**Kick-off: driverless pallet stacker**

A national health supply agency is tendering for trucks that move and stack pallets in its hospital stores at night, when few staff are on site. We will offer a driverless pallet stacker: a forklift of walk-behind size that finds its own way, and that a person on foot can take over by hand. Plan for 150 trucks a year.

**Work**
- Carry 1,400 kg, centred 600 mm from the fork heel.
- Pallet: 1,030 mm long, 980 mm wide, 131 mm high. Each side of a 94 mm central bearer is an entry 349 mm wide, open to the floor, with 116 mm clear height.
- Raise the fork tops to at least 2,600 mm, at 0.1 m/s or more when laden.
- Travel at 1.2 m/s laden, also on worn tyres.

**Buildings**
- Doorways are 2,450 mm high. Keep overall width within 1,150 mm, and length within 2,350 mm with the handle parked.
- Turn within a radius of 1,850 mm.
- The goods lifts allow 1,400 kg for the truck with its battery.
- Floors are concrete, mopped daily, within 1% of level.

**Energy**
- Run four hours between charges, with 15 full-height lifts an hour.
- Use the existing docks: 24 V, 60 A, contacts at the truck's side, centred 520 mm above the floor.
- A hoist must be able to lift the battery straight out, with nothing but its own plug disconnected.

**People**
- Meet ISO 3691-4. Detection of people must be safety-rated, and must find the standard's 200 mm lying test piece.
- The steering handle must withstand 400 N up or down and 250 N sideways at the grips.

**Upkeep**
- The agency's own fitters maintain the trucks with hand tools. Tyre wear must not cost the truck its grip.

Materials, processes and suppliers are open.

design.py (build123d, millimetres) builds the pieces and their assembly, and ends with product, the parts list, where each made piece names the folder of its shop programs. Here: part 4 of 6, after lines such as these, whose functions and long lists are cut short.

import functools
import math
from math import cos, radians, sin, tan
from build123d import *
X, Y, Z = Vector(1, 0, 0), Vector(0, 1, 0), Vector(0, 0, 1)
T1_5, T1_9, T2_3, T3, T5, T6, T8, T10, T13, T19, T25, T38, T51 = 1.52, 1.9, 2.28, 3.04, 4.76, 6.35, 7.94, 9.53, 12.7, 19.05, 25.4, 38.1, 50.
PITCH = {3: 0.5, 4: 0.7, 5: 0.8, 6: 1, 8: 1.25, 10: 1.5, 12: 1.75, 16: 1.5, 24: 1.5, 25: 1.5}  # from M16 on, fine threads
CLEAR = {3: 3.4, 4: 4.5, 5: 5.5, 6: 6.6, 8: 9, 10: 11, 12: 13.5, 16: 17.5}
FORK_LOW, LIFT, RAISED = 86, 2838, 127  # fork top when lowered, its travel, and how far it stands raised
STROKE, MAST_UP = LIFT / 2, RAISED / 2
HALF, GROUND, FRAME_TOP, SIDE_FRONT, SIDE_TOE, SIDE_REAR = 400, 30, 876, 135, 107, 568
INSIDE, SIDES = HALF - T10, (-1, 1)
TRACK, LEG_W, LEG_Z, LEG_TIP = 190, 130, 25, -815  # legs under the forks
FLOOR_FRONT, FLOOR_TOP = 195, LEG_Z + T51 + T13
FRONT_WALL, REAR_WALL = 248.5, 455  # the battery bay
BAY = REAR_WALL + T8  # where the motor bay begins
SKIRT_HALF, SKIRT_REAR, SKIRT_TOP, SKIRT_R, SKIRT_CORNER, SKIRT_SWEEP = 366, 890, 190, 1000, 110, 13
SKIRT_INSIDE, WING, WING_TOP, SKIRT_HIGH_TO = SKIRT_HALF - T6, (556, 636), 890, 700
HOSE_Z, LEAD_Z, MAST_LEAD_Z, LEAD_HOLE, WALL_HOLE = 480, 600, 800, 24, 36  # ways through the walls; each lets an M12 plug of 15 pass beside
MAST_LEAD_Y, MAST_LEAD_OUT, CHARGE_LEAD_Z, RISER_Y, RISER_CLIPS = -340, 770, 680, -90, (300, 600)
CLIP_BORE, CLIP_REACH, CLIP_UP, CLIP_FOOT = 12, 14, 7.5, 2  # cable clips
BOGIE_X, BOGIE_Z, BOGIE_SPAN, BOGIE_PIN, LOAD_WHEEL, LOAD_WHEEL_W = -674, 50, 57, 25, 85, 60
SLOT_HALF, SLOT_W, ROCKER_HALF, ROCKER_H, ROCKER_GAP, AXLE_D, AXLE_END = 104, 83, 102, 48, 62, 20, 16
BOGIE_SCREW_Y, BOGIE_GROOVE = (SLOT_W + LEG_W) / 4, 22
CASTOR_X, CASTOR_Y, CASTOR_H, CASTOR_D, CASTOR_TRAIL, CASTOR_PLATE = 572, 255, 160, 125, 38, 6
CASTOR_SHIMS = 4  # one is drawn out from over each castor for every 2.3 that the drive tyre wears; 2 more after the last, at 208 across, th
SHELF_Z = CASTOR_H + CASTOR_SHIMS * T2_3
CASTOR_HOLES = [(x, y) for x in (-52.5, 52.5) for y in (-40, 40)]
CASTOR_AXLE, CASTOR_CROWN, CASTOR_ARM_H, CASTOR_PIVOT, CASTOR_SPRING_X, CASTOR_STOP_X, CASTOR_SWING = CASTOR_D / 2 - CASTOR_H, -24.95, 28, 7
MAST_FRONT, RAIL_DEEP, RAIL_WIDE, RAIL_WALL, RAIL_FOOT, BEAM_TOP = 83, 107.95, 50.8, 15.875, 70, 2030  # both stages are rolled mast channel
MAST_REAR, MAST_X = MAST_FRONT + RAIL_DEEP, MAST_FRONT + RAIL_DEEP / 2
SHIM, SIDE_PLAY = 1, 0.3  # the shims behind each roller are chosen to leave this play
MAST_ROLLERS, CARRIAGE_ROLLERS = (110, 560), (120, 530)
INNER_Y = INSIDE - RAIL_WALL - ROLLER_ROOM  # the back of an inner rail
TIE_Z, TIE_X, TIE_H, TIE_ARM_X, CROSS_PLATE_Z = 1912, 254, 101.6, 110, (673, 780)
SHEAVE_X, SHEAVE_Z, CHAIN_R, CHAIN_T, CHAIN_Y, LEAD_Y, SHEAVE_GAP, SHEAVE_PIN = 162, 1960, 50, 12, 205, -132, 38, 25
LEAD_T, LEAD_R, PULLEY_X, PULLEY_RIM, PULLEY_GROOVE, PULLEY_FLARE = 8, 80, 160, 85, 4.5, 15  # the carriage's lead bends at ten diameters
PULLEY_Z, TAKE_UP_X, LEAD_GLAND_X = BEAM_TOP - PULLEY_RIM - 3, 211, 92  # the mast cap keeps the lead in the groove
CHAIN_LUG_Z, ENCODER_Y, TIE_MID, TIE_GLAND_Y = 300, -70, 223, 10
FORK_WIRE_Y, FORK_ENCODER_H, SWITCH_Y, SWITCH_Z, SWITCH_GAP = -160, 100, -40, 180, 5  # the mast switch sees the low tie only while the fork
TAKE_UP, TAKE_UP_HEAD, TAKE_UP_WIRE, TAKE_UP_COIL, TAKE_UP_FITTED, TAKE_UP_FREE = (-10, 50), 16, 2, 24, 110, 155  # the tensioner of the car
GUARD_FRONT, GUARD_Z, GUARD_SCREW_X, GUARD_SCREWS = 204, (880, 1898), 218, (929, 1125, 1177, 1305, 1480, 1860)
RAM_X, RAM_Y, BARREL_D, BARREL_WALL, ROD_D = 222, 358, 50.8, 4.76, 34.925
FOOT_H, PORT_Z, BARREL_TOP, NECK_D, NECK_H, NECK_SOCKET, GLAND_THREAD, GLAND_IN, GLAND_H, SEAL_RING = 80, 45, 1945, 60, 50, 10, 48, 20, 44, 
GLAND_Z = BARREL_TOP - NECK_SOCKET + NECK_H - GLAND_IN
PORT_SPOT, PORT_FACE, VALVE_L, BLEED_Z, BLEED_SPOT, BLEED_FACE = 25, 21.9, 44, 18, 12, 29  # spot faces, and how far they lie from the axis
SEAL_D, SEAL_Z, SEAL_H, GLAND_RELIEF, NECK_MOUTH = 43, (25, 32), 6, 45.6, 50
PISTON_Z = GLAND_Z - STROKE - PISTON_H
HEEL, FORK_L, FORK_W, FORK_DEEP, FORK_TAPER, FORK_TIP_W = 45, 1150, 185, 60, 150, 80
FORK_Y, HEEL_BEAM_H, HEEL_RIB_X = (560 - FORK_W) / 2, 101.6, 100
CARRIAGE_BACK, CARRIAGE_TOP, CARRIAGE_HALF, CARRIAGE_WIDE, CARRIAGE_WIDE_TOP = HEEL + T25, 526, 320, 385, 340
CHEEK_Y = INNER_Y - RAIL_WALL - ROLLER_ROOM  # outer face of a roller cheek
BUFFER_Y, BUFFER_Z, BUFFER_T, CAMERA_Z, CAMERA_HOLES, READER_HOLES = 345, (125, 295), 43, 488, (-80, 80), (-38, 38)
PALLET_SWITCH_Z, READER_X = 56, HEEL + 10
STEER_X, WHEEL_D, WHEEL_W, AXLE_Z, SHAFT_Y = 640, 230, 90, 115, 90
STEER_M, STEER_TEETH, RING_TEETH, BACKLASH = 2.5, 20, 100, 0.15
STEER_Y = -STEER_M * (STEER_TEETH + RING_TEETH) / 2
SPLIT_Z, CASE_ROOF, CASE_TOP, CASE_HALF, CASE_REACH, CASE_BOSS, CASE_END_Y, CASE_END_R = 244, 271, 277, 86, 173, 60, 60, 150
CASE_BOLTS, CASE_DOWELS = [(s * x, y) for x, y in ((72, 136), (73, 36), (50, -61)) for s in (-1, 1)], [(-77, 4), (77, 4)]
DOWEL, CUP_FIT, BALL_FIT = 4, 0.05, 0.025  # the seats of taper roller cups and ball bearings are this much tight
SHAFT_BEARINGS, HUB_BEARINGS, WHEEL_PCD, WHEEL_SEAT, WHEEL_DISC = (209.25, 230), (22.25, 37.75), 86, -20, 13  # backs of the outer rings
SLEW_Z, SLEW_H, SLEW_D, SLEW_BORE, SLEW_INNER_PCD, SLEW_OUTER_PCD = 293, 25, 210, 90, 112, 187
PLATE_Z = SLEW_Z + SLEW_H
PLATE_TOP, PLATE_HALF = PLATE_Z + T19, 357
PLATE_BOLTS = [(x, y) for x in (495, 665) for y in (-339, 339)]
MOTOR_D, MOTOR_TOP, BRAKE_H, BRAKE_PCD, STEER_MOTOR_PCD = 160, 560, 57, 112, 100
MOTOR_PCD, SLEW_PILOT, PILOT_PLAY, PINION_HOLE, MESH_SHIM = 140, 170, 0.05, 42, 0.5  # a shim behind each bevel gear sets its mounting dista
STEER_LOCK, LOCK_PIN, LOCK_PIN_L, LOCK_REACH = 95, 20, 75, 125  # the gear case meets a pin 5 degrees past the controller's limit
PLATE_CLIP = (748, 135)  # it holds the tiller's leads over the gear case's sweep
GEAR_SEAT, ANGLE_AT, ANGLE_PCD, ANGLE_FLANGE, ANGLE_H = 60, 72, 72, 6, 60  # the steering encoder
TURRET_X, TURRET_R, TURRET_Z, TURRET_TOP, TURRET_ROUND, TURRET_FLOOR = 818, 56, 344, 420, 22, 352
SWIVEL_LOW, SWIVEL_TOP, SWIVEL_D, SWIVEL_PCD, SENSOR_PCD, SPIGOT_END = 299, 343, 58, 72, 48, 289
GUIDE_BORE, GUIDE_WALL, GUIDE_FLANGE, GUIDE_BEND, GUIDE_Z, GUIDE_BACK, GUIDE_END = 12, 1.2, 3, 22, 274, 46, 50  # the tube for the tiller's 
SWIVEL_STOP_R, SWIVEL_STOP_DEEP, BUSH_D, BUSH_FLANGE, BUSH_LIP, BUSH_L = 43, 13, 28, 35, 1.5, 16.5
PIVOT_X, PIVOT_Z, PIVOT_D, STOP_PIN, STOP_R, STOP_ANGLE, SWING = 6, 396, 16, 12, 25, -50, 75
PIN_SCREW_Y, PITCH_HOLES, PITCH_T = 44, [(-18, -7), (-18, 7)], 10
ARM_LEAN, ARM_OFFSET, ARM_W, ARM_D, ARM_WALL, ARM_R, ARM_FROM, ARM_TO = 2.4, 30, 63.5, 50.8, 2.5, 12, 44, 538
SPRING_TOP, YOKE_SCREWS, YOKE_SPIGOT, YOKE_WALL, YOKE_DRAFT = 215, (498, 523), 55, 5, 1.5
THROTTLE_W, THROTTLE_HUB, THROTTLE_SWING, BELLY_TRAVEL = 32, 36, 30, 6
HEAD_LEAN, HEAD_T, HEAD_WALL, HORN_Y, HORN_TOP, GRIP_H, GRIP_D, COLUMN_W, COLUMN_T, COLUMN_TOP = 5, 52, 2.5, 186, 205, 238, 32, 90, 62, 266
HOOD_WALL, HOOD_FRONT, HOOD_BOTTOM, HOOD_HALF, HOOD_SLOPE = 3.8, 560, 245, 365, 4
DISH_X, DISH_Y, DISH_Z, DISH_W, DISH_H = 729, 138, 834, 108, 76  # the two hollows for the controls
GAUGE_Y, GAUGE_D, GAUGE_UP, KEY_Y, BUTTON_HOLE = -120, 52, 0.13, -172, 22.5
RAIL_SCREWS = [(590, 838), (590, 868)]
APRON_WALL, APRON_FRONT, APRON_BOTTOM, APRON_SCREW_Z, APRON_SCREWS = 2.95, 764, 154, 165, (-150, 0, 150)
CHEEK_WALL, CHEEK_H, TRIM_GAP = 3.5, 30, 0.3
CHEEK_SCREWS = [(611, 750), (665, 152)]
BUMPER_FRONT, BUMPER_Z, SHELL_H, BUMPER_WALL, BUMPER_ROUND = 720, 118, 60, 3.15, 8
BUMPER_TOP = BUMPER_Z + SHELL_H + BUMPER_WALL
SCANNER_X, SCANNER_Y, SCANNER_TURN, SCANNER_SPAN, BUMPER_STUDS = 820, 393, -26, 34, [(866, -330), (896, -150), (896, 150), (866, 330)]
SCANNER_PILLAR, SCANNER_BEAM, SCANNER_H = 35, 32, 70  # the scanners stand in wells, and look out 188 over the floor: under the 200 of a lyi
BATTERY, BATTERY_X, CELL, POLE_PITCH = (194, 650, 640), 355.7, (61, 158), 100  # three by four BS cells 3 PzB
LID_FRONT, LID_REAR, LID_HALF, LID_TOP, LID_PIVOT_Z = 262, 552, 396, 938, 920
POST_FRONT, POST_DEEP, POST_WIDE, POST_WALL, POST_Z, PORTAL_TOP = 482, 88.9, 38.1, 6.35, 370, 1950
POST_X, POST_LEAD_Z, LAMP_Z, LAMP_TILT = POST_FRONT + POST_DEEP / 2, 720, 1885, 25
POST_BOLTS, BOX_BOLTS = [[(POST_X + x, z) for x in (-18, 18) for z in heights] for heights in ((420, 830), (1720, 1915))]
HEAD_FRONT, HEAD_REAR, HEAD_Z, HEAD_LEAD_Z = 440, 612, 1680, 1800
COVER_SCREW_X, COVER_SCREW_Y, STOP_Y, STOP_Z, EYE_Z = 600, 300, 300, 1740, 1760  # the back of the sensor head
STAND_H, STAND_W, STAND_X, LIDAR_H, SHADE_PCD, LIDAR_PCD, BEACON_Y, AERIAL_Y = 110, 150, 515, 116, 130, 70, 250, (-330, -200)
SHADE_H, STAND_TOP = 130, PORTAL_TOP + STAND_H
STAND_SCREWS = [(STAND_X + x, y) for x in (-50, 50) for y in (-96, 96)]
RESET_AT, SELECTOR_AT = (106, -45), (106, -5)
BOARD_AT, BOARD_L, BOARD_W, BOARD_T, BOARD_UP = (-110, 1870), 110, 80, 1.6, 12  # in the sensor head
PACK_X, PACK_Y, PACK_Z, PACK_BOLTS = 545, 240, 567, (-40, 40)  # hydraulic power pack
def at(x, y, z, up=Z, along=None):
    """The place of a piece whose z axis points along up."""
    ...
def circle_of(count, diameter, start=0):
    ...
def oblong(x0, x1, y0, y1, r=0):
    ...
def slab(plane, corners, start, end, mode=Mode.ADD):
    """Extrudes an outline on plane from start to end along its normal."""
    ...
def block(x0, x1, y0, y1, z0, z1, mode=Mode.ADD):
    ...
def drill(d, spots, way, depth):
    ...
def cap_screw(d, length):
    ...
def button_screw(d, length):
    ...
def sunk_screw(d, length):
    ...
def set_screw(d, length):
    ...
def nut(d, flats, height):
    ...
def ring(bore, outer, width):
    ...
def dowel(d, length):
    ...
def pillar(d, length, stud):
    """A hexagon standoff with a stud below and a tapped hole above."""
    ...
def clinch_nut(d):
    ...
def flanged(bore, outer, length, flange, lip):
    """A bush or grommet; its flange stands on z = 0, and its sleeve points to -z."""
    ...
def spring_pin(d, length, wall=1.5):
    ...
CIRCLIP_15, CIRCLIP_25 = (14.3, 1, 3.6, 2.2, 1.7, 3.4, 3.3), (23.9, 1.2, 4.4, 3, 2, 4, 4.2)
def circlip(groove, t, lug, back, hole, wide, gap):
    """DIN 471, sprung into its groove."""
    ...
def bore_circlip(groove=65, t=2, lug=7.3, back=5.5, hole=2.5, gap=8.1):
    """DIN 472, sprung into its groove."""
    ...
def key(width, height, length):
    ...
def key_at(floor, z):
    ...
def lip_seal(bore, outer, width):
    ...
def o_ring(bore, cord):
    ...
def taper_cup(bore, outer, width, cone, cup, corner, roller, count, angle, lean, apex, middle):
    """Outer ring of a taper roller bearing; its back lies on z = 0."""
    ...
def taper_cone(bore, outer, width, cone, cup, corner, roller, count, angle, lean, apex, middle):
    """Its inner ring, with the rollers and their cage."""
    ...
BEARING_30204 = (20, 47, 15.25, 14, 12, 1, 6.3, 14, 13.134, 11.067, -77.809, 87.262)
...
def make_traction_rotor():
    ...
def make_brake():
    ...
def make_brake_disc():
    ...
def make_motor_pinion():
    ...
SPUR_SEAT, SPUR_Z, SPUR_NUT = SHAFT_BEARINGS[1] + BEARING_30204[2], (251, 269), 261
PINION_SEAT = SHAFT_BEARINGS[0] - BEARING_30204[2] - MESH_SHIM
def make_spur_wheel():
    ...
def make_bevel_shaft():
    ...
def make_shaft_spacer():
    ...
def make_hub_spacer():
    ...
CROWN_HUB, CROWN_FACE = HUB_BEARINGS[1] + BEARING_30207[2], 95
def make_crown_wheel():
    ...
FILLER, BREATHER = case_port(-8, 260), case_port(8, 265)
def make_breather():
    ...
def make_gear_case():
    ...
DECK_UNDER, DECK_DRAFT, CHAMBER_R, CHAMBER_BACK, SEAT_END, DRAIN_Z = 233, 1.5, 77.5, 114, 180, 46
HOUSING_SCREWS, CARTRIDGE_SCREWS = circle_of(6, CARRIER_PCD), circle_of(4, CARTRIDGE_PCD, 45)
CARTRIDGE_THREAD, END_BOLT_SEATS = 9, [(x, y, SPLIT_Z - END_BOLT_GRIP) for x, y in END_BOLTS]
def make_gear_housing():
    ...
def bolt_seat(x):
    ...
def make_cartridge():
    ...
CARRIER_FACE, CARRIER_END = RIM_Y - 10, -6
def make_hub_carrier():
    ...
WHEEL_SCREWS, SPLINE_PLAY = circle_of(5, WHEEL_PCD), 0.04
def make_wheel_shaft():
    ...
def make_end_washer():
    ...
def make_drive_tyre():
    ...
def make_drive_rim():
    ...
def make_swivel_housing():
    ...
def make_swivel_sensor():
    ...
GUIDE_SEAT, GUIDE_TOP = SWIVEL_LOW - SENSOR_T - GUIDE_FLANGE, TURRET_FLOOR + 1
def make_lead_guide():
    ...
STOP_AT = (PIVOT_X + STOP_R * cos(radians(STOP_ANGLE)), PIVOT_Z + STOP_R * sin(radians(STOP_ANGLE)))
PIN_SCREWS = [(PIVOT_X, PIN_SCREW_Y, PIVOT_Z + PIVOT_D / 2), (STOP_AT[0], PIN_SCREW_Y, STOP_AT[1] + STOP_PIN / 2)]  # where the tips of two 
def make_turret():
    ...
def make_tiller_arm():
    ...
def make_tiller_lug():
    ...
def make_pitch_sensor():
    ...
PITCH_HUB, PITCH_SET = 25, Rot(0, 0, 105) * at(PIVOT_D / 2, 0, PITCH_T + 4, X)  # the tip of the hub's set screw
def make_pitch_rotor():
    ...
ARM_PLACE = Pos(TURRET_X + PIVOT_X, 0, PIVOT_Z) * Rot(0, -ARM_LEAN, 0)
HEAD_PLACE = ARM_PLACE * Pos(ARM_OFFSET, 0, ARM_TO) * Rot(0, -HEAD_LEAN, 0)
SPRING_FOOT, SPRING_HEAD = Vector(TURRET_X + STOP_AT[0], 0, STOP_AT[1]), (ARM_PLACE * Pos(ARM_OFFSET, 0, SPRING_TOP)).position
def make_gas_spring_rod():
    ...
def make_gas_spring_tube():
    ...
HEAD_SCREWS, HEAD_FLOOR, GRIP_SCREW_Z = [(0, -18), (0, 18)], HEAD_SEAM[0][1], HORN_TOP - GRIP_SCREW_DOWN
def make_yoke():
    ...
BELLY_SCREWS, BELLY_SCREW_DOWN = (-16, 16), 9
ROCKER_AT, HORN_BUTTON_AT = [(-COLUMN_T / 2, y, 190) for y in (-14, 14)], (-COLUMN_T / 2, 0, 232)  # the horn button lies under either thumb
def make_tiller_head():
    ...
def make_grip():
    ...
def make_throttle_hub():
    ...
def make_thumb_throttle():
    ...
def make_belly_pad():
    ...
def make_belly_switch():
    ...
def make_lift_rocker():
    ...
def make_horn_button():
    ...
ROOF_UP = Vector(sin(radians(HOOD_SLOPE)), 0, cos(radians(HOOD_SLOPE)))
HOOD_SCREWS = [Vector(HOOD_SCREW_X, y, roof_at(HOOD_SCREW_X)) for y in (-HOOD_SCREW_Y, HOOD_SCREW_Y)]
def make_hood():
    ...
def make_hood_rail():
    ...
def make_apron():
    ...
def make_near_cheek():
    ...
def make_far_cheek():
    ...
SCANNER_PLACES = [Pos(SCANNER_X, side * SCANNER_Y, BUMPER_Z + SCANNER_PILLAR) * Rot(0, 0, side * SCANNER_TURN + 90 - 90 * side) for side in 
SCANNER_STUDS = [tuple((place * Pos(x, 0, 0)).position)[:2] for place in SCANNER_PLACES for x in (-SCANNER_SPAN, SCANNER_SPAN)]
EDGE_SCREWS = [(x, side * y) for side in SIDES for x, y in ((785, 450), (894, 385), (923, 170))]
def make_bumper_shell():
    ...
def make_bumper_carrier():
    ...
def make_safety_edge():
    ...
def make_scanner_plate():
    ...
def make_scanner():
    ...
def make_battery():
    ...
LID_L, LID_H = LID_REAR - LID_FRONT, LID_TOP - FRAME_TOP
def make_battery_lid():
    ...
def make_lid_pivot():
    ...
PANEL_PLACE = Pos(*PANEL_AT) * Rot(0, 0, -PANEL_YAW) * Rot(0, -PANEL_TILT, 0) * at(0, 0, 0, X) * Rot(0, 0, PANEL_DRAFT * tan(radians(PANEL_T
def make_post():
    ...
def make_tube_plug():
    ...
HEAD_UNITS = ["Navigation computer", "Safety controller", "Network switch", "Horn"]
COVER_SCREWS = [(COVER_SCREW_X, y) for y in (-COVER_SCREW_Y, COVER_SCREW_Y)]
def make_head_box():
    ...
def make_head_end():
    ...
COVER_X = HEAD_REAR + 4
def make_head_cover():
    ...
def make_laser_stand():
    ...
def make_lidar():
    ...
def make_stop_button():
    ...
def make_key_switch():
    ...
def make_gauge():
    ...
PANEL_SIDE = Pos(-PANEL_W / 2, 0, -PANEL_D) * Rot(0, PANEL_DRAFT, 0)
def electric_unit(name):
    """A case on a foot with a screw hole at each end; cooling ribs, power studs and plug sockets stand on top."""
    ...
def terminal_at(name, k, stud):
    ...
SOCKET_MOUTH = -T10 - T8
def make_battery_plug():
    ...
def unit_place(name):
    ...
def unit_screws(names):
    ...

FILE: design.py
def make_charging_contacts():
    with BuildPart() as contacts:
        slab(Plane.XY, oblong(-72, 72, -45, 45, 8), 0, 12)
        for y in (-22, 22):
            block(-48, 48, y - 14, y + 14, 12, 16)
        drill(CLEAR[6], [(x, 0, 0) for x in (-60, 60)], Z, 12)
    return contacts.part


# ---------------------------------------------------------------- words for the product

def copies(name, *numbers):
    """copies("Pin", 3) names Pin-1 to Pin-3, and copies("Pin", 3, 4) names Pin-3 and Pin-4."""
    return [f"{name}-{k}" for k in range(numbers[0] if len(numbers) > 1 else 1, numbers[-1] + 1)]


def one(*names):
    return [f"{name}-1" for name in names]


def made(material, finish, *names):
    return {name: {"folder": name.lower().replace(" ", "_"), "material": material, "finish": finish} for name in names}


def standard(size, *names, **words):
    return {name: {"bought": size, **words} for name in names}


def sold(what, material, finish, grams, *threads, **words):
    return {"bought": what, "material": material, "finish": finish, "grams": grams, **({"threads": list(threads)} if threads else {}), **words}


def thread(d, start, way, length, male=False, pitch=None):
    return {"male": male, "d": d, "pitch": pitch or PITCH[d], "from": list(start), "to": list(Vector(*start) + way * length)}


def standoff(d, length, stud):
    return sold(f"male-female hexagon standoff M{d} x {length} + {stud}, steel", "steel", "zinc steel", round(0.017 * d * d * length),
                thread(d, (0, 0, 0), -Z, stud, True), thread(d, (0, 0, length), -Z, min(2.5 * d, length - 2)))


def neck(d, length):
    return thread(d, (0, 0, 0), -Z, length, True, 1.5)


def joined(how, first, others):
    return [[first, other, how] for other in others]


def hinge(name, on, where, axis, **words):
    return {"name": name, "type": "hinge", "on": on, "moves": name, "at": list(where), "axis": list(axis), **words}


def put(names, way=None, travel=None, **words):
    return {"put": [names] if isinstance(names, str) else names, **({"from": list(way), "travel": travel} if way else {}), **words}


def threaded_in(names, *moves):
    return put(names, path=[list(move) for move in moves])


def group(name, *steps):
    return {"group": name, "steps": list(steps)}


def from_each_side(name, each, travel, way=Y):
    """The near copies come from -y and the far ones from +y."""
    return [put(copies(name, 1, each), -way, travel), put(copies(name, each + 1, 2 * each), way, travel)]

def lead(d, colour, *corners):
    """A cable along a run of corners, bent at four diameters; a name among them is the body that carries the corners after it."""
    spots, body = [], "frame"
    for corner in corners:
        if isinstance(corner, str):
            body = corner
        else:
            spots.append((body, Vector(*corner)))
    legs = [b - a for (_, a), (_, b) in zip(spots, spots[1:])]
    through = [(*spots[0], legs[0])]
    for k, (on, p) in enumerate(spots[1:-1]):
        a, b = legs[k:k + 2]
        back = min(4 * d * tan(radians(a.get_angle(b)) / 2), a.length * (0.9 if k == 0 else 0.48), b.length * (0.9 if k == len(legs) - 2 else 0.48))
        through += [(on, p - a.normalized() * back, a), (on, p + b.normalized() * back, b)][back < 1:]
    through.append((*spots[-1], legs[-1]))
    return {"d": d, "finish": f"{colour} rubber", "through": [[on, list(p), list(way.normalized())] for on, p, way in through]}


def over_sheave(cable, back, centre, r):
    """Joins two cables that rise on either side of a sheave."""
    top = [["inner mast", list(centre + Vector(cos(radians(a)), 0, sin(radians(a))) * r), [-sin(radians(a)), 0, cos(radians(a))]] for a in range(0, 181, 45)]
    return {**cable, "through": cable["through"] + top + back["through"]}


def spot(place, x=0, y=0, z=0):
    return tuple((place * Pos(x, y, z)).position)


def leaves(name, k, lift=40, stud=False):
    """The first two corners of a cable that starts on a unit's socket or stud."""
    x, y, z = terminal_at(name, k, stud)
    return [spot(unit_place(name), x, y, z + up) for up in (0, lift)]


def reaches(name, k, lift=40, stud=False):
    return leaves(name, k, lift, stud)[::-1]


def on_converter(k, stud=False):
    """The end of a lead that lies flat under the flank lid: a ring lug on a stud, or an angled plug in a socket."""
    return leaves("DC converter", k, stud=stud)[0]


def up_post(side, x=0, z=0):
    """From the motor bay into a post, up it, and into the sensor head; x and z give each cable its own room in the holes."""
    y, x = side * (HALF + 26), POST_X + x
    return [(x, side * 338, POST_LEAD_Z + z), (x, y, POST_LEAD_Z + z), (x, y, HEAD_LEAD_Z - z), (x, side * 350, HEAD_LEAD_Z - z)]


def past_battery(z):
    """From the mast through both bulkheads, beside the battery."""
    return [(FRONT_WALL - 22, MAST_LEAD_Y + 21, MAST_LEAD_Z + z), (FRONT_WALL + 32, -RAM_Y - 4, MAST_LEAD_Z + z), (REAR_WALL - 40, -RAM_Y, MAST_LEAD_OUT + z),
            (BAY + 45, -RAM_Y, MAST_LEAD_OUT + z), (580 + 2 * z, -325, MAST_LEAD_OUT + z)]


def from_mast(z, socket):
    """From under the anchor tie, behind the tensioner and past the battery, to the safety module."""
    return [(FRONT_WALL - 12, RISER_Y - 40, MAST_LEAD_Z + z), *past_battery(z), (600 + z, -290, 640), *reaches("Safety module", socket, 70 + z)]


def up_bulkhead(y):
    """Up the front bulkhead through its clips, and over the cross plate."""
    x = FRONT_WALL - CLIP_UP
    return [(x, RISER_Y + y, RISER_CLIPS[0] - 40), (x, RISER_Y + y, RISER_CLIPS[1] + 25), (x - 10, RISER_Y + y, CROSS_PLATE_Z[0] - 10)]


def across_bay(z, socket):
    """From the far side of the motor bay, between power pack and motor, to the safety module."""
    x = 545 + (z - 423) * 0.8
    return [(655, 200, z), (625, 112, z), (545, 66, z), (545, -100, z), (x + 30, -160, z), *reaches("Safety module", socket, x - 490)]


def down_guide(y):
    """From the turret's floor through the lead guide; y gives each lead its own side of the tube."""
    cut, wide = GUIDE_BEND * (1 - tan(radians(22.5))), (GUIDE_BEND - y) * (1 - tan(radians(22.5)))
    corners = [(0, y, GUIDE_TOP - 5), (0, y, GUIDE_Z + cut), (cut, y, GUIDE_Z), (GUIDE_BACK - y - wide, y, GUIDE_Z), (GUIDE_BACK - y, y + wide, GUIDE_Z), (GUIDE_BACK - y, GUIDE_END + 24 - 2 * y, GUIDE_Z)]
    return [(TURRET_X + a, b, c) for a, b, c in corners]


PLATE_CLIP_PLACE = at(*PLATE_CLIP, PLATE_Z, -Z, (X + Y).normalized())


def through_clip(out, up):
    """Through the clip under the drive plate, and up past the plate's edge."""
    return [*[spot(PLATE_CLIP_PLACE, CLIP_REACH + out, along, CLIP_UP - up) for along in (42, -30)], (745 + out, 215 - 3 * up, 310 + up), (735 + out, 222 - 3 * up, 380)]


def to_far_post(x, z):
    """From the near side of the motor bay round the motor's leads, and up the far post."""
    return [(620, -240, 640 + 2 * x), (700, -130, 690 + 2 * x), (700, 130, 690 + 2 * x), (630, 338, POST_LEAD_Z + z), *up_post(1, x, z)]


def to_motor(y, *end):
    """From the near side of the motor bay down the steering axis, where a lead has room to twist."""
    return [(STEER_X, y - 215, 735 - y), (STEER_X + 14, y, 745 - y), "steering", (STEER_X + 14, y, 645), (end[0], end[1], 645), end]


def from_hood(x, y):
    """A lead from a control on the hood hangs in a loop, so that the hood can be lifted to its plug."""
    return [(x, y, DISH_Z), (x - 22, y, DISH_Z), (x - 22, y, 660), (x - 62, y, 660), (x - 62, y, 770)]


def through_skirt(side, z=0, start=34):
    """From the bumper through the skirt, and up past the drive plate."""
    ends = [tuple(skirt_at(side * SKIRT_LEAD_Y, out)[0] + Z * (SKIRT_LEAD_Z + z)) for out in (start, -40)]
    return [*ends, (745 + 2 * z, side * 280, 290), (715 + 2 * z, side * 315, 426 - z)]


if __name__ == "__main__":
    FLIP, ABOUT = {1: Rot(0, 0, 0), -1: Rot(180, 0, 0)}, {1: Rot(0, 0, 0), -1: Rot(0, 0, 180)}
    MAST, STEER, TURRET = Pos(0, 0, MAST_UP), Pos(STEER_X, 0, 0), Pos(TURRET_X, 0, 0)
    AXLE, UPRIGHT, PINION = at(STEER_X, 0, AXLE_Z, Y), Pos(STEER_X, SHAFT_Y, 0), Pos(STEER_X, STEER_Y, 0) * Rot(0, 0, 180 / STEER_TEETH)
    ROTOR, SPUR, STRUT = STEER * Rot(0, 0, 90), UPRIGHT * Rot(0, 0, 90), at(*SPRING_FOOT, (SPRING_HEAD - SPRING_FOOT).normalized(), Y.cross(SPRING_HEAD - SPRING_FOOT))
    RAMS = [Pos(RAM_X, side * RAM_Y, 0) for side in SIDES]
    NECKS = [place * Pos(0, 0, BARREL_TOP - NECK_SOCKET) * ABOUT[side] for place, side in zip(RAMS, SIDES)]
    PORTS, BLEEDS = [place * at(PORT_FACE, 0, FLOOR_TOP + PORT_Z, X) for place in RAMS], [place * at(0, BLEED_FACE, BLEED_Z, Y) for place in NECKS]
    ANGLE, TENSIONER = STEER * Pos(ANGLE_X, ANGLE_Y, 0), Pos(TAKE_UP_X, LEAD_Y, FRAME_TOP - T19 - TAKE_UP_FITTED)
    WHEELS = [at(BOGIE_X + x, side * TRACK, LOAD_WHEEL / 2, Y) for side in SIDES for x in (-BOGIE_SPAN, BOGIE_SPAN)]
    CASTORS = [Pos(CASTOR_X, side * CASTOR_Y, CASTOR_H) for side in SIDES]
    BUMPER_SEATS = [Pos(x, y, BUMPER_TOP) for x, y in BUMPER_STUDS]
    CASTOR_WHEELS = [place * at(-CASTOR_TRAIL, 0, CASTOR_D / 2 - CASTOR_H, Y) for place in CASTORS]
    SHEAVES = [at(SHEAVE_X, y, SHEAVE_Z + MAST_UP, Y) for y in (-CHAIN_Y, CHAIN_Y)] + [at(PULLEY_X, LEAD_Y, PULLEY_Z + MAST_UP, Y)]
    SHIMS = [at(MAST_X, side * y, z + up, Y * side) for y, heights, up in ((INNER_Y, MAST_ROLLERS, MAST_UP), (CHEEK_Y, CARRIAGE_ROLLERS, RAISED)) for side in SIDES for z in heights]
    ROLLERS = [place * Pos(0, 0, SHIM) for place in SHIMS]
    ROLLER_ON = ["inner mast"] * 4 + ["carriage"] * 4
    ANCHORS = ([Pos(SHEAVE_X + CHAIN_R, side * CHAIN_Y, FRAME_TOP) for side in SIDES]
               + [Pos(SHEAVE_X - CHAIN_R, side * CHAIN_Y, CHAIN_LUG_Z + T19 / 2 + RAISED) for side in SIDES])
    POSTS = [Pos(POST_X, side * HALF, 0) * ABOUT[side] for side in SIDES]
    CHEEKS = [at(x, side * SKIRT_HALF, z, Y * side) for side in SIDES for x, z in CHEEK_SCREWS]
    WASHER, ON_WASHER = ring(6.4, 18, 1.6), Pos(0, 0, 1.6)
    GUARD_SEATS = [at(GUARD_SCREW_X, side * (INSIDE + 4), z, Y * side) for side in SIDES for z in GUARD_SCREWS]
    HOOD_SEATS, CHEEK_SEATS = [at(*where, ROOF_UP, Y) for where in HOOD_SCREWS], [place * Pos(0, 0, CHEEK_H + CHEEK_WALL + 0.06) for place in CHEEKS]
    STOPS = [at(DISH_X, -KEY_Y, DISH_Z, X)] + [at(COVER_X, side * STOP_Y, STOP_Z, X) for side in SIDES]
    GAUGE, KEY_SWITCH, EYE, BEACON = at(DISH_X + GAUGE_UP, GAUGE_Y, DISH_Z, X), at(DISH_X, KEY_Y, DISH_Z, X), at(COVER_X, 0, EYE_Z, X), Pos(STAND_X, BEACON_Y, PORTAL_TOP)
    LAMPS = [at(POST_X, side * (HALF + POST_WIDE), LAMP_Z, Y * side, X * -side) for side in SIDES] + [at(COVER_X, 0, LAMP_Z, X)]
    AERIALS, RESET, SELECTOR = [Pos(STAND_X, y, PORTAL_TOP) for y in AERIAL_Y], PANEL_PLACE * Pos(*RESET_AT), PANEL_PLACE * Pos(*SELECTOR_AT)
    ACROSS = Plane(PANEL_PLACE * PANEL_SIDE).x_dir
    PLUG_GLANDS = [Pos(STAND_X, 0, PORTAL_TOP), Pos(TIE_MID, TIE_GLAND_Y, FRAME_TOP)]
    LEAD_GLANDS = [TENSIONER * at(0, 0, -TAKE_UP_HEAD, -Z), Pos(LEAD_GLAND_X, LEAD_Y, CHAIN_LUG_Z + T19 / 2 + RAISED)]
    EYES = [at(TIE_MID, ENCODER_Y, BEAM_TOP + MAST_UP, -Z), at(MAST_X, FORK_WIRE_Y, CHAIN_LUG_Z - T19 / 2 + RAISED, -Z)]
    FORK_ENCODER, MAST_SWITCH, PLUG = Pos(MAST_X, -TRACK, LEG_Z + T51), at(FRONT_WALL, SWITCH_Y, SWITCH_Z, -X), unit_place("Battery connector") * Pos(0, 0, SOCKET_MOUTH)
    CLIPS = [at(FRONT_WALL, RISER_Y - CLIP_REACH, z, -X) for z in RISER_CLIPS] + [PLATE_CLIP_PLACE]
    BOARD, PITCH_PLACE = at(HEAD_FRONT + BOARD_UP, *BOARD_AT, X), ARM_PLACE * at(0, ARM_W / 2, 0, -Y)
    THROTTLES = [HEAD_PLACE * Pos(0, side * ((COLUMN_W + THROTTLE_W) / 2 + 0.5), GRIP_H) for side in SIDES]

    def each(piece, places):
        return [place * piece for place in places]

    assembly = Compound(children=[
        *each(make_leg(), [Pos(0, side * TRACK, LEG_Z) for side in SIDES]),  # Leg
        Pos(0, 0, LEG_Z + T51) * make_floor_plate(),  # Floor plate-1
        Pos(FRONT_WALL, 0, 0) * make_front_bulkhead(),  # Front bulkhead-1
        Pos(REAR_WALL, 0, 0) * make_rear_bulkhead(),  # Rear bulkhead-1
        *each(make_battery_stop(), [Pos(BATTERY_X, side * (BATTERY[1] / 2 + 2 + T13 / 2), FLOOR_TOP) for side in SIDES]),  # Battery stop
        Pos(0, T10 / 2 - HALF, 0) * make_box_side_plate(),  # Box side plate-1
        Pos(0, HALF - T10 / 2, 0) * make_charger_side_plate(),  # Charger side plate-1
        Pos(0, 0, 0) * make_skirt(),  # Skirt-1
        *each(make_castor_shelf(), [Pos(0, 0, SHELF_Z + T13 / 2) * FLIP[side] for side in SIDES]),  # Castor shelf
        *each(make_ledge(), [Pos(0, 0, PLATE_Z - T19 / 2) * FLIP[side] for side in SIDES]),  # Ledge
        Pos(0, 0, BUMPER_Z - T6) * make_bumper_carrier(),  # Bumper carrier-1

        *each(make_rocker(), [Pos(BOGIE_X, side * TRACK + y * (ROCKER_GAP + T10) / 2, BOGIE_Z) for side in SIDES for y in SIDES]),  # Rocker
        *each(make_bogie_pin(), [at(BOGIE_X, side * TRACK, BOGIE_Z, Y) for side in SIDES]),  # Bogie pin
        *each(set_screw(8, 12), [Pos(BOGIE_X, side * TRACK + BOGIE_SCREW_Y, BOGIE_Z + BOGIE_GROOVE / 2 + 12) for side in SIDES]),  # Bogie set screw
        *each(make_wheel_axle(), WHEELS),  # Wheel axle
        *each(make_load_wheel_core(), WHEELS),  # Load wheel core
        *each(make_load_wheel(), WHEELS),  # Load wheel
        *each(make_castor_shim(), [place * Pos(0, 0, k * T2_3) for place in CASTORS for k in range(CASTOR_SHIMS)]),  # Castor shim
        *each(make_castor_plate(), CASTORS),  # Castor plate
        *each(make_castor_fork(), CASTORS),  # Castor fork
        *each(make_castor_arm(), CASTORS),  # Castor arm
        *each(make_castor_spring(), [place * Pos(CASTOR_SPRING_X, 0, CASTOR_SEAT) for place in CASTORS]),  # Castor spring
        *each(make_castor_wheel(), CASTOR_WHEELS),  # Castor wheel
        *each(cap_screw(10, 25), [place * at(x, y, -CASTOR_PLATE, -Z) for place in CASTORS for x, y in CASTOR_HOLES]),  # Castor screw

        *each(make_mast_foot(), [Pos(0, 0, RAIL_FOOT - T13 / 2) * FLIP[side] for side in SIDES]),  # Mast foot
        *each(make_outer_rail(), [Pos(MAST_X, side * INSIDE, 0) * ABOUT[-side] for side in SIDES]),  # Outer rail
        *each(make_mast_strap(), [Pos(0, side * (INSIDE + T5 / 2), 0) for side in SIDES]),  # Mast strap
        Pos(0, 0, FRAME_TOP - T19) * make_anchor_tie(),  # Anchor tie-1
        Pos(FRONT_WALL, 0, 0) * make_cross_plate(),  # Cross plate-1
        TENSIONER * make_tensioner_sleeve(),  # Tensioner sleeve-1
        TENSIONER * make_tensioner_spring(),  # Tensioner spring-1
        TENSIONER * Pos(0, 0, TAKE_UP_CLIP + 0.05) * circlip(*CIRCLIP_15),  # Sleeve circlip-1
        *each(make_cylinder_collar(), [Pos(0, 0, TIE_Z - T10 / 2) * FLIP[side] for side in SIDES]),  # Cylinder collar
        Pos(TIE_X, 0, 0) * make_top_tie(),  # Top tie-1
        *each(make_tie_arm(), [Pos(0, side * (INSIDE + T19 / 2), 0) for side in SIDES]),  # Tie arm
        *each(make_guard_bar(), [Pos(0, side * (INSIDE - T6 / 2), 0) for side in SIDES]),  # Guard bar
        Pos(0, 0, 0) * make_guard(),  # Guard-1
        *each(WASHER, GUARD_SEATS),  # Guard washer
        *each(button_screw(6, 12), [place * ON_WASHER for place in GUARD_SEATS]),  # Guard screw
        *each(ring(25, 36, SHIM), SHIMS),  # Roller shim
        *each(make_roller_stud(), ROLLERS),  # Roller stud
        *each(make_mast_roller(), ROLLERS),  # Mast roller
        *each(make_inner_rail(), [Pos(MAST_X, side * INNER_Y, MAST_UP) * ABOUT[-side] for side in SIDES]),  # Inner rail
        Pos(MAST_REAR, 0, MAST_UP) * make_low_tie(),  # Low tie-1
        Pos(0, 0, BEAM_TOP + MAST_UP) * make_mast_cap(),  # Mast cap-1
        *each(make_wire_eye(), EYES),  # Wire eye
        *each(make_chain_keeper(), [Pos(place.position) for place in SHEAVES[:2]]),  # Chain keeper
        *each(make_sheave_bracket(), [Pos(place.position + Y * side * (SHEAVE_GAP + T10) / 2) for place in SHEAVES[:2] for side in SIDES]),  # Sheave bracket
        *each(make_pulley_bracket(), [Pos(SHEAVES[2].position + Y * side * (SHEAVE_GAP + T10) / 2) for side in SIDES]),  # Pulley bracket
        *each(make_sheave_pin(), SHEAVES),  # Sheave pin
        *each(circlip(*CIRCLIP_25), [place * FLIP[side] * Pos(0, 0, SHEAVE_PIN_HALF + 0.15) for place in SHEAVES for side in SIDES]),  # Pin circlip
        *each(make_sheave_bearing_inner(), SHEAVES),  # Sheave bearing inner
        *each(make_sheave_bearing_outer(), SHEAVES),  # Sheave bearing outer
        *each(make_sheave(), SHEAVES[:2]),  # Sheave
        SHEAVES[2] * make_lead_pulley(),  # Lead pulley-1
        *each(bore_circlip(), [place * Pos(0, 0, 12.7) for place in SHEAVES]),  # Sheave circlip
        *each(make_chain_anchor(), ANCHORS),  # Chain anchor
        *each(nut(16, 24, 8), ANCHORS),  # Anchor lock nut
        *each(nut(16, 24, 14.8), [place * at(0, 0, -T19, -Z) for place in ANCHORS]),  # Anchor nut

        *each(make_cylinder_foot(), [place * Pos(0, 0, FLOOR_TOP) for place in RAMS]),  # Cylinder foot
        *each(make_barrel(), RAMS),  # Barrel
        *each(make_cylinder_neck(), NECKS),  # Cylinder neck
        *each(ring(6.7, 11, 1), BLEEDS),  # Bleed seal
        *each(cap_screw(6, 8), [place * Pos(0, 0, 1) for place in BLEEDS]),  # Bleed screw
        *each(make_gland(), [place * Pos(0, 0, GLAND_Z) for place in RAMS]),  # Gland
        *each(o_ring(45, 2.65), [place * Pos(0, 0, GLAND_Z + GLAND_IN - 2) for place in RAMS]),  # Gland ring
        *each(make_rod_seal(), [place * at(0, 0, GLAND_Z + SEAL_Z[1], -Z) for place in RAMS]),  # Rod seal
        *each(ring(ROD_D - 0.4, 43.2, 7), [place * Pos(0, 0, GLAND_Z + GLAND_H - 5) for place in RAMS]),  # Wiper
        *each(make_piston_rod(), [place * MAST for place in RAMS]),  # Piston rod
        *each(make_piston(), [place * Pos(0, 0, PISTON_Z + MAST_UP) for place in RAMS]),  # Piston
        *each(cap_screw(10, 35), [place * at(0, 0, PISTON_Z + MAST_UP, -Z) for place in RAMS]),  # Piston screw
        *each(cap_screw(12, 45), [place * Pos(0, 0, BEAM_TOP + T25 + MAST_UP) for place in RAMS]),  # Rod screw
        *each(cap_screw(12, 30), [place * at(0, 0, FLOOR_TOP - T13, -Z) for place in RAMS]),  # Foot screw
        *each(ring(16.7, 24, SEAL_RING), PORTS),  # Port seal
        *each(make_burst_valve(), [place * Pos(0, 0, SEAL_RING) for place in PORTS]),  # Burst valve
        Pos(PACK_X, PACK_Y, PACK_Z) * make_power_pack(),  # Power pack-1
        *each(sunk_screw(10, 25), [at(REAR_WALL, PACK_Y + y, PACK_Z, -X) for y in PACK_BOLTS]),  # Pack screw

        Pos(HEEL, 0, RAISED) * make_carriage_plate(),  # Carriage plate-1
        *each(make_roller_cheek(), [Pos(0, side * (CHEEK_Y - T19 / 2), RAISED) for side in SIDES]),  # Roller cheek
        Pos(0, 0, RAISED) * make_heel_beam(),  # Heel beam-1
        *each(make_heel_rib(), [Pos(0, side * (FORK_Y - (FORK_W - T19) / 2), RAISED) for side in SIDES]),  # Heel rib
        *each(make_chain_lug(), [Pos(0, 0, CHAIN_LUG_Z + RAISED) * FLIP[side] for side in SIDES]),  # Chain lug
        *each(make_fork_blade(), [Pos(0, side * FORK_Y, RAISED) for side in SIDES]),  # Fork blade
        *each(make_fork_bar(), [Pos(0, side * FORK_Y + y * (FORK_W - T19) / 2, RAISED) for side in SIDES for y in SIDES]),  # Fork bar
        *each(make_fork_nose(), [Pos(0, side * FORK_Y, RAISED) for side in SIDES]),  # Fork nose
        *each(make_lead_pipe(), [at(0, side * PIPE_Y, TIP_Z + RAISED, X) for side in SIDES]),  # Lead pipe
        *each(barrel_sensor(12, 50), [at(NOSE_X - 4, side * FORK_Y, TIP_Z + RAISED, -X) for side in SIDES]),  # Tip sensor
        *each(nut(12, 17, 4), [at(NOSE_X + T5, side * FORK_Y, TIP_Z + RAISED, X) for side in SIDES]),  # Tip sensor nut
        at(HEEL - 14, 0, PALLET_SWITCH_Z + RAISED, -X) * barrel_sensor(18, 60),  # Pallet sensor-1
        at(CARRIAGE_BACK, 0, PALLET_SWITCH_Z + RAISED, X) * nut(18, 24, 4),  # Pallet sensor nut-1
        *each(make_heel_buffer(), [Pos(HEEL, side * BUFFER_Y, RAISED) for side in SIDES]),  # Heel buffer
        *each(cap_screw(8, 40), [at(CARRIAGE_BACK, side * BUFFER_Y, z + RAISED, X) for side in SIDES for z in BUFFER_Z]),  # Buffer screw
        Pos(HEEL, 0, CAMERA_Z + RAISED) * make_pallet_camera(),  # Pallet camera-1
        *each(cap_screw(5, 35), [at(CARRIAGE_BACK, y, CAMERA_Z + RAISED, X) for y in CAMERA_HOLES]),  # Camera screw
        Pos(READER_X, 0, CARRIAGE_TOP + RAISED) * make_code_reader(),  # Code reader-1
        *each(cap_screw(5, 20), [Pos(READER_X, y, CARRIAGE_TOP + 12 + RAISED) for y in READER_HOLES]),  # Reader screw
        unit_place("Carriage junction") * electric_unit("Carriage junction"),  # Carriage junction-1
        *each(cap_screw(5, 12), unit_screws(["Carriage junction"])),  # Junction screw
        Pos(0, 0, FORK_LOW + RAISED) * make_pallet(),  # Pallet-1

        Pos(0, 0, PLATE_Z) * make_drive_plate(),  # Drive plate-1
        *each(cap_screw(10, 35), [Pos(x, y, PLATE_TOP) for x, y in PLATE_BOLTS]),  # Plate screw
        *each(spring_pin(LOCK_PIN, LOCK_PIN_L, 4), [STEER * Pos(x, y, PLATE_TOP - LOCK_PIN_L) for x, y in LOCK_PINS]),  # Steering stop
        STEER * Pos(0, 0, SLEW_Z) * make_slewing_outer(),  # Slewing outer-1
        STEER * Pos(0, 0, SLEW_Z) * make_slewing_inner(),  # Slewing inner-1
        *each(cap_screw(8, 30), [STEER * at(x, y, SLEW_Z + 9, -Z) for x, y in SLEW_SCREWS]),  # Slewing screw
        STEER * make_ring_gear(),  # Ring gear-1
        Pos(STEER_X, STEER_Y, PLATE_TOP) * make_steering_motor(),  # Steering motor-1
        *each(cap_screw(8, 25), [STEER * Pos(x, y, PLATE_TOP + 10) for x, y in STEER_MOTOR_SCREWS]),  # Steering screw
        PINION * make_steering_shaft(),  # Steering shaft-1
        PINION * key_at(6.5, 295) * key(6, 6, 25),  # Steering key-1
        PINION * make_steering_pinion(),  # Steering pinion-1
        PINION * at(0, -20, STEER_SET_Z, -Y) * set_screw(6, 10),  # Pinion set screw-1
        ANGLE * Pos(0, 0, PLATE_TOP) * make_steering_encoder(),  # Steering encoder-1
        ANGLE * Rot(0, 0, 180 / STEER_TEETH) * make_encoder_wheel(),  # Encoder wheel-1
        *each(cap_screw(5, 16), [STEER * Pos(x, y, PLATE_TOP + ANGLE_FLANGE) for x, y in ANGLE_SCREWS]),  # Encoder screw
        STEER * make_traction_motor(),  # Traction motor-1
        ROTOR * make_traction_rotor(),  # Traction rotor-1
        STEER * Pos(0, 0, MOTOR_TOP) * make_brake(),  # Brake-1
        ROTOR * Pos(0, 0, MOTOR_TOP) * make_brake_disc(),  # Brake disc-1
        ROTOR * key_at(6.5, MOTOR_TOP + 19) * key(6, 6, 18),  # Brake key-1
        *each(cap_screw(6, 70), [STEER * Pos(x, y, MOTOR_TOP + BRAKE_H) for x, y in circle_of(3, BRAKE_PCD)]),  # Brake screw
        STEER * make_gear_case(),  # Gear case-1
        STEER * at(0, 0, PLATE_Z + 3, -Z) * lip_seal(20, 35, 7),  # Motor seal-1
        *each(cap_screw(6, 250), [STEER * Pos(x, y, MOTOR_TOP) for x, y in MOTOR_SCREWS]),  # Motor screw
        *each(sunk_screw(8, 40), [STEER * at(x, y, CASE_ROOF, -Z) for x, y in RING_SCREWS]),  # Ring screw
        ROTOR * key_at(4.5, sum(PINION_Z) / 2) * key(5, 5, 16),  # Pinion key-1
        ROTOR * make_motor_pinion(),  # Motor pinion-1
        ROTOR * Pos(0, 0, PINION_Z[0] - 1.05) * circlip(*CIRCLIP_15),  # Pinion circlip-1
        STEER * make_gear_housing(),  # Gear housing-1
        *each(dowel(DOWEL, 20), [STEER * Pos(x, y, SPLIT_Z - 8) for x, y in CASE_DOWELS] + [STEER * Pos(*RING_DOWEL, CASE_ROOF)]),  # Case dowel
        *each(sunk_screw(8, 25), [STEER * at(x, y, bolt_seat(x), -Z) for x, y in CASE_BOLTS]),  # Case screw
        *each(cap_screw(5, 20), [STEER * at(*seat, -Z) for seat in END_BOLT_SEATS]),  # Case end screw
        STEER * FILLER * set_screw(12, 10),  # Oil plug-1
        STEER * at(0, 121, DRAIN_Z, Y) * set_screw(12, 10),  # Drain plug-1
        STEER * BREATHER * make_breather(),  # Breather-1
        UPRIGHT * make_cartridge(),  # Cartridge-1
        *each(sunk_screw(5, 12), [UPRIGHT * Pos(x, y, SPLIT_Z + 5) for x, y in CARTRIDGE_SCREWS]),  # Cartridge screw
        *each(taper_cup(*BEARING_30204), [UPRIGHT * Pos(0, 0, z) * FLIP[side] for z, side in zip(SHAFT_BEARINGS, SIDES)]),  # Shaft cup
        *each(taper_cone(*BEARING_30204), [UPRIGHT * Pos(0, 0, z) * FLIP[side] for z, side in zip(SHAFT_BEARINGS, SIDES)]),  # Shaft cone
        SPUR * Pos(0, 0, AXLE_Z) * make_bevel_shaft(),  # Bevel shaft-1
        UPRIGHT * make_shaft_spacer(),  # Shaft spacer-1

        UPRIGHT * Pos(0, 0, PINION_SEAT) * ring(20.05, 28, MESH_SHIM),  # Pinion shim-1
        SPUR * make_spur_wheel(),  # Spur wheel-1
        SPUR * Pos(0, 0, SPUR_NUT) * nut(16, 24, 8),  # Spur nut-1
        AXLE * make_hub_carrier(),  # Hub carrier-1
        *each(sunk_screw(6, 20), [AXLE * at(x, y, CARRIER_FACE, -Z) for x, y in HOUSING_SCREWS]),  # Carrier screw
        *each(taper_cup(*BEARING_30207), [AXLE * Pos(0, 0, z) * FLIP[side] for z, side in zip(HUB_BEARINGS, SIDES)]),  # Hub cup
        *each(taper_cone(*BEARING_30207), [AXLE * Pos(0, 0, z) * FLIP[side] for z, side in zip(HUB_BEARINGS, SIDES)]),  # Hub cone
        AXLE * Pos(0, 0, CARRIER_END) * lip_seal(48, 72, 8),  # Hub seal-1
        AXLE * make_wheel_shaft(),  # Wheel shaft-1
        AXLE * make_hub_spacer(),  # Hub spacer-1
        AXLE * Pos(0, 0, CROWN_HUB) * ring(30.05, 42, MESH_SHIM),  # Crown shim-1
        at(STEER_X, SHAFT_Y, AXLE_Z, -Y) * make_crown_wheel(),  # Crown wheel-1
        AXLE * Pos(0, 0, CROWN_FACE) * make_end_washer(),  # End washer-1
        AXLE * Pos(0, 0, CROWN_FACE + T8) * cap_screw(10, 30),  # Crown screw-1
        AXLE * make_drive_rim(),  # Drive rim-1
        AXLE * make_drive_tyre(),  # Drive tyre-1
        *each(cap_screw(10, 25), [AXLE * at(x, y, WHEEL_SEAT - WHEEL_DISC, -Z) for x, y in WHEEL_SCREWS]),  # Wheel screw

        TURRET * make_swivel_housing(),  # Swivel housing-1
        *each(sunk_screw(6, 20), [TURRET * Pos(x, y, SWIVEL_TOP) for x, y in circle_of(3, SWIVEL_PCD)]),  # Swivel screw
        TURRET * Pos(-SWIVEL_STOP_R, 0, PLATE_TOP - SWIVEL_STOP_DEEP) * dowel(STOP_PIN, 24),  # Swivel stop-1
        *each(flanged(25.05, BUSH_D, BUSH_L, BUSH_FLANGE, BUSH_LIP), [TURRET * Pos(0, 0, z - side * BUSH_LIP) * FLIP[side] for z, side in zip((SWIVEL_LOW, SWIVEL_TOP), SIDES)]),  # Swivel bush
        TURRET * make_turret(),  # Turret-1
        TURRET * Pos(0, 0, SWIVEL_LOW - 1.25) * circlip(*CIRCLIP_25),  # Turret circlip-1
        TURRET * Pos(0, 0, SPIGOT_END + 0.5) * ring(25.05, 33, 6),  # Swivel magnet-1
        TURRET * Pos(0, 0, SWIVEL_LOW) * make_swivel_sensor(),  # Swivel sensor-1
        TURRET * make_lead_guide(),  # Lead guide-1
        *each(cap_screw(3, 20), [TURRET * at(x, y, GUIDE_SEAT, -Z) for x, y in circle_of(2, SENSOR_PCD, 90)]),  # Sensor screw
        TURRET * at(PIVOT_X, -50, PIVOT_Z, Y) * dowel(PIVOT_D, 100),  # Tiller pin-1
        TURRET * at(STOP_AT[0], -47.5, STOP_AT[1], Y) * dowel(STOP_PIN, 95),  # Stop pin-1
        *each(set_screw(5, 10), [TURRET * Pos(x, y, z + 10) for x, y, z in PIN_SCREWS]),  # Pin set screw
        PITCH_PLACE * make_pitch_sensor(),  # Pitch sensor-1
        PITCH_PLACE * make_pitch_rotor(),  # Pitch rotor-1
        PITCH_PLACE * PITCH_SET * Pos(0, 0, 4) * set_screw(3, 4),  # Rotor set screw-1
        *each(cap_screw(3, 16), [PITCH_PLACE * Pos(x, y, PITCH_T) for x, y in PITCH_HOLES]),  # Pitch screw
        ARM_PLACE * make_tiller_arm(),  # Tiller arm-1
        *each(make_tiller_lug(), [ARM_PLACE * Pos(0, side * (ARM_W + T6) / 2, 0) for side in SIDES]),  # Tiller lug
        *each(ring(PIVOT_D + 0.05, PIVOT_D + 2, 6), [ARM_PLACE * at(0, side * (ARM_W + T6) / 2 - 3, 0, Y) for side in SIDES]),  # Tiller bush
        STRUT * make_gas_spring_rod(),  # Gas spring rod-1
        STRUT * make_gas_spring_tube(),  # Gas spring tube-1
        ARM_PLACE * at(ARM_OFFSET, -32.5, SPRING_TOP, Y) * spring_pin(8, 65),  # Spring pin-1
        HEAD_PLACE * make_yoke(),  # Yoke-1
        *each(button_screw(5, 12), [ARM_PLACE * at(ARM_OFFSET - ARM_D / 2, 0, z, -X) for z in YOKE_SCREWS]),  # Yoke screw
        HEAD_PLACE * make_tiller_head(),  # Tiller head-1
        *each(cap_screw(5, 20), [HEAD_PLACE * Pos(x, y, HEAD_FLOOR + 6) for x, y in HEAD_SCREWS]),  # Head screw
        *each(make_grip(), [HEAD_PLACE * ABOUT[side] for side in SIDES]),  # Grip
        *each(set_screw(6, 20), [HEAD_PLACE * at(0, side * (HORN_Y + 20.5), GRIP_SCREW_Z, Y * side) for side in SIDES]),  # Grip screw
        *each(make_throttle_hub(), THROTTLES),  # Throttle hub
        *each(make_thumb_throttle(), THROTTLES),  # Thumb throttle
        *each(make_lift_rocker(), [HEAD_PLACE * Pos(*where) for where in ROCKER_AT]),  # Lift rocker
        HEAD_PLACE * Pos(*HORN_BUTTON_AT) * Rot(90, 0, 0) * make_horn_button(),  # Horn button-1
        HEAD_PLACE * Pos(0, 0, COLUMN_TOP) * make_belly_switch(),  # Belly switch-1
        HEAD_PLACE * Pos(0, 0, COLUMN_TOP) * make_belly_pad(),  # Belly pad-1
        *each(button_screw(4, 12), [HEAD_PLACE * at(-COLUMN_T / 2, y, COLUMN_TOP - BELLY_SCREW_DOWN, -X) for y in BELLY_SCREWS]),  # Belly screw

        Pos(0, 0, 0) * make_hood_rail(),  # Hood rail-1
        *each(clinch_nut(6), [at(x, side * (SKIRT_INSIDE - T3), z, Y * -side) for side in SIDES for x, z in RAIL_SCREWS]
              + [place * at(0, 0, -HOOD_WALL - T3, -Z) for place in HOOD_SEATS]),  # Rail nut
        *each(button_screw(6, 16), [at(x, side * SKIRT_HALF, z, Y * side) for side in SIDES for x, z in RAIL_SCREWS]),  # Rail screw
        Pos(0, 0, 0) * make_hood(),  # Hood-1
        *each(WASHER, HOOD_SEATS),  # Hood washer
        *each(button_screw(6, 12), [place * ON_WASHER for place in HOOD_SEATS]),  # Hood screw
        GAUGE * make_gauge(),  # Gauge-1
        GAUGE * Pos(0, 0, -GAUGE_UP - HOOD_WALL - 14) * ring(GAUGE_D - 0.4, 60, 14),  # Gauge nut-1
        KEY_SWITCH * make_key_switch(),  # Key switch-1
        *each(make_stop_button(), STOPS),  # Stop button
        *each(nut(22, 27, 6), [place * at(0, 0, -wall, -Z) for place, wall in zip([KEY_SWITCH, *STOPS, EYE, BEACON], [HOOD_WALL] * 2 + [T1_5] * 3 + [T2_3])]),  # Device nut
        Pos(0, 0, 0) * make_apron(),  # Apron-1
        *each(button_screw(5, 10), [at(*(where + Z * APRON_SCREW_Z), normal, Z) for where, normal in [skirt_at(y, APRON_WALL + 0.1) for y in APRON_SCREWS]]),  # Apron screw
        *each(pillar(6, CHEEK_H, 6), CHEEKS),  # Cheek pillar
        at(0, -SKIRT_HALF, 0, -Y) * make_near_cheek(),  # Near cheek-1
        at(0, SKIRT_HALF, 0, Y) * make_far_cheek(),  # Far cheek-1
        *each(WASHER, CHEEK_SEATS),  # Cheek washer
        *each(button_screw(6, 16), [place * ON_WASHER for place in CHEEK_SEATS]),  # Cheek screw
        *each(pillar(6, SHELL_H, 6), [Pos(x, y, BUMPER_Z) for x, y in BUMPER_STUDS]),  # Bumper pillar
        *each(pillar(6, SCANNER_PILLAR, 6), [Pos(x, y, BUMPER_Z) for x, y in SCANNER_STUDS]),  # Scanner pillar
        Pos(0, 0, 0) * make_bumper_shell(),  # Bumper shell-1
        Pos(0, 0, BUMPER_Z) * make_safety_edge(),  # Safety edge-1
        *each(cap_screw(5, 16), [at(x, y, BUMPER_Z - T6, -Z) for x, y in EDGE_SCREWS]),  # Edge screw
        *each(make_scanner_plate(), SCANNER_PLACES),  # Scanner plate
        *each(make_scanner(), [place * Pos(0, 0, T3) for place in SCANNER_PLACES]),  # Scanner
        *each(button_screw(4, 10), [place * at(x, 0, 0, -Z) for place in SCANNER_PLACES for x in (-14, 14)]),  # Scanner screw
        *each(WASHER, BUMPER_SEATS),  # Bumper washer
        *each(button_screw(6, 16), [Pos(x, y, BUMPER_Z + SCANNER_PILLAR + T3) for x, y in SCANNER_STUDS] + [place * ON_WASHER for place in BUMPER_SEATS]),  # Bumper screw
        Pos(BATTERY_X, 0, FLOOR_TOP) * make_battery(),  # Battery-1
        PLUG * make_battery_plug(),  # Battery plug-1
        Pos(LID_FRONT + LID_L / 2, 0, LID_TOP) * FLIP[-1] * make_battery_lid(),  # Battery lid-1
        *each(make_lid_pivot(), [at(POST_X, side * HALF, LID_PIVOT_Z, Y * -side) for side in SIDES]),  # Lid pivot

        *each(make_post(), POSTS),  # Post
        *each(cap_screw(6, 16), [at(x, side * INSIDE, z, Y * -side) for side in SIDES for x, z in POST_BOLTS]),  # Post screw
        *each(make_tube_plug(), [place * Pos(0, POST_WIDE / 2, z) * FLIP[side] for z, side in ((POST_Z, -1), (PORTAL_TOP, 1)) for place in POSTS]),  # Tube plug
        Pos(0, 0, 0) * make_head_box(),  # Head box-1
        *each(make_head_end(), [Pos(0, side * (HALF - T5 / 2), 0) for side in SIDES]),  # Head end
        *each(cap_screw(6, 12), [at(x, side * (HALF - T5), z, Y * -side) for side in SIDES for x, z in BOX_BOLTS]),  # Box screw
        Pos(0, 0, 0) * make_head_cover(),  # Head cover-1
        *each(clinch_nut(4), [at(x, y, z - side * T2_3, Z * -side) for z, side in ((HEAD_Z, -1), (PORTAL_TOP, 1)) for x, y in COVER_SCREWS]
              + [at(x, y, HEAD_Z, -Z) for name in HEAD_UNITS for x, y in unit_holes(name)]),  # Box nut
        *each(clinch_nut(5), [at(x, y, PORTAL_TOP - T2_3, -Z) for x, y in STAND_SCREWS]),  # Stand nut
        *each(button_screw(4, 8), [at(x, y, z + side * T1_5, Z * side) for z, side in ((HEAD_Z, -1), (PORTAL_TOP, 1)) for x, y in COVER_SCREWS]),  # Cover screw
        unit_place("Navigation computer") * electric_unit("Navigation computer"),  # Navigation computer-1
        unit_place("Safety controller") * electric_unit("Safety controller"),  # Safety controller-1
        unit_place("Network switch") * electric_unit("Network switch"),  # Network switch-1
        unit_place("Horn") * electric_unit("Horn"),  # Horn-1
        *each(cap_screw(4, 8), unit_screws(HEAD_UNITS)),  # Head unit screw
        Pos(STAND_X, 0, PORTAL_TOP) * make_laser_stand(),  # Laser stand-1
        *each(cap_screw(5, 8), [Pos(x, y, PORTAL_TOP + T3) for x, y in STAND_SCREWS]),  # Stand screw
        Pos(STAND_X, 0, STAND_TOP) * make_lidar(),  # Navigation laser-1
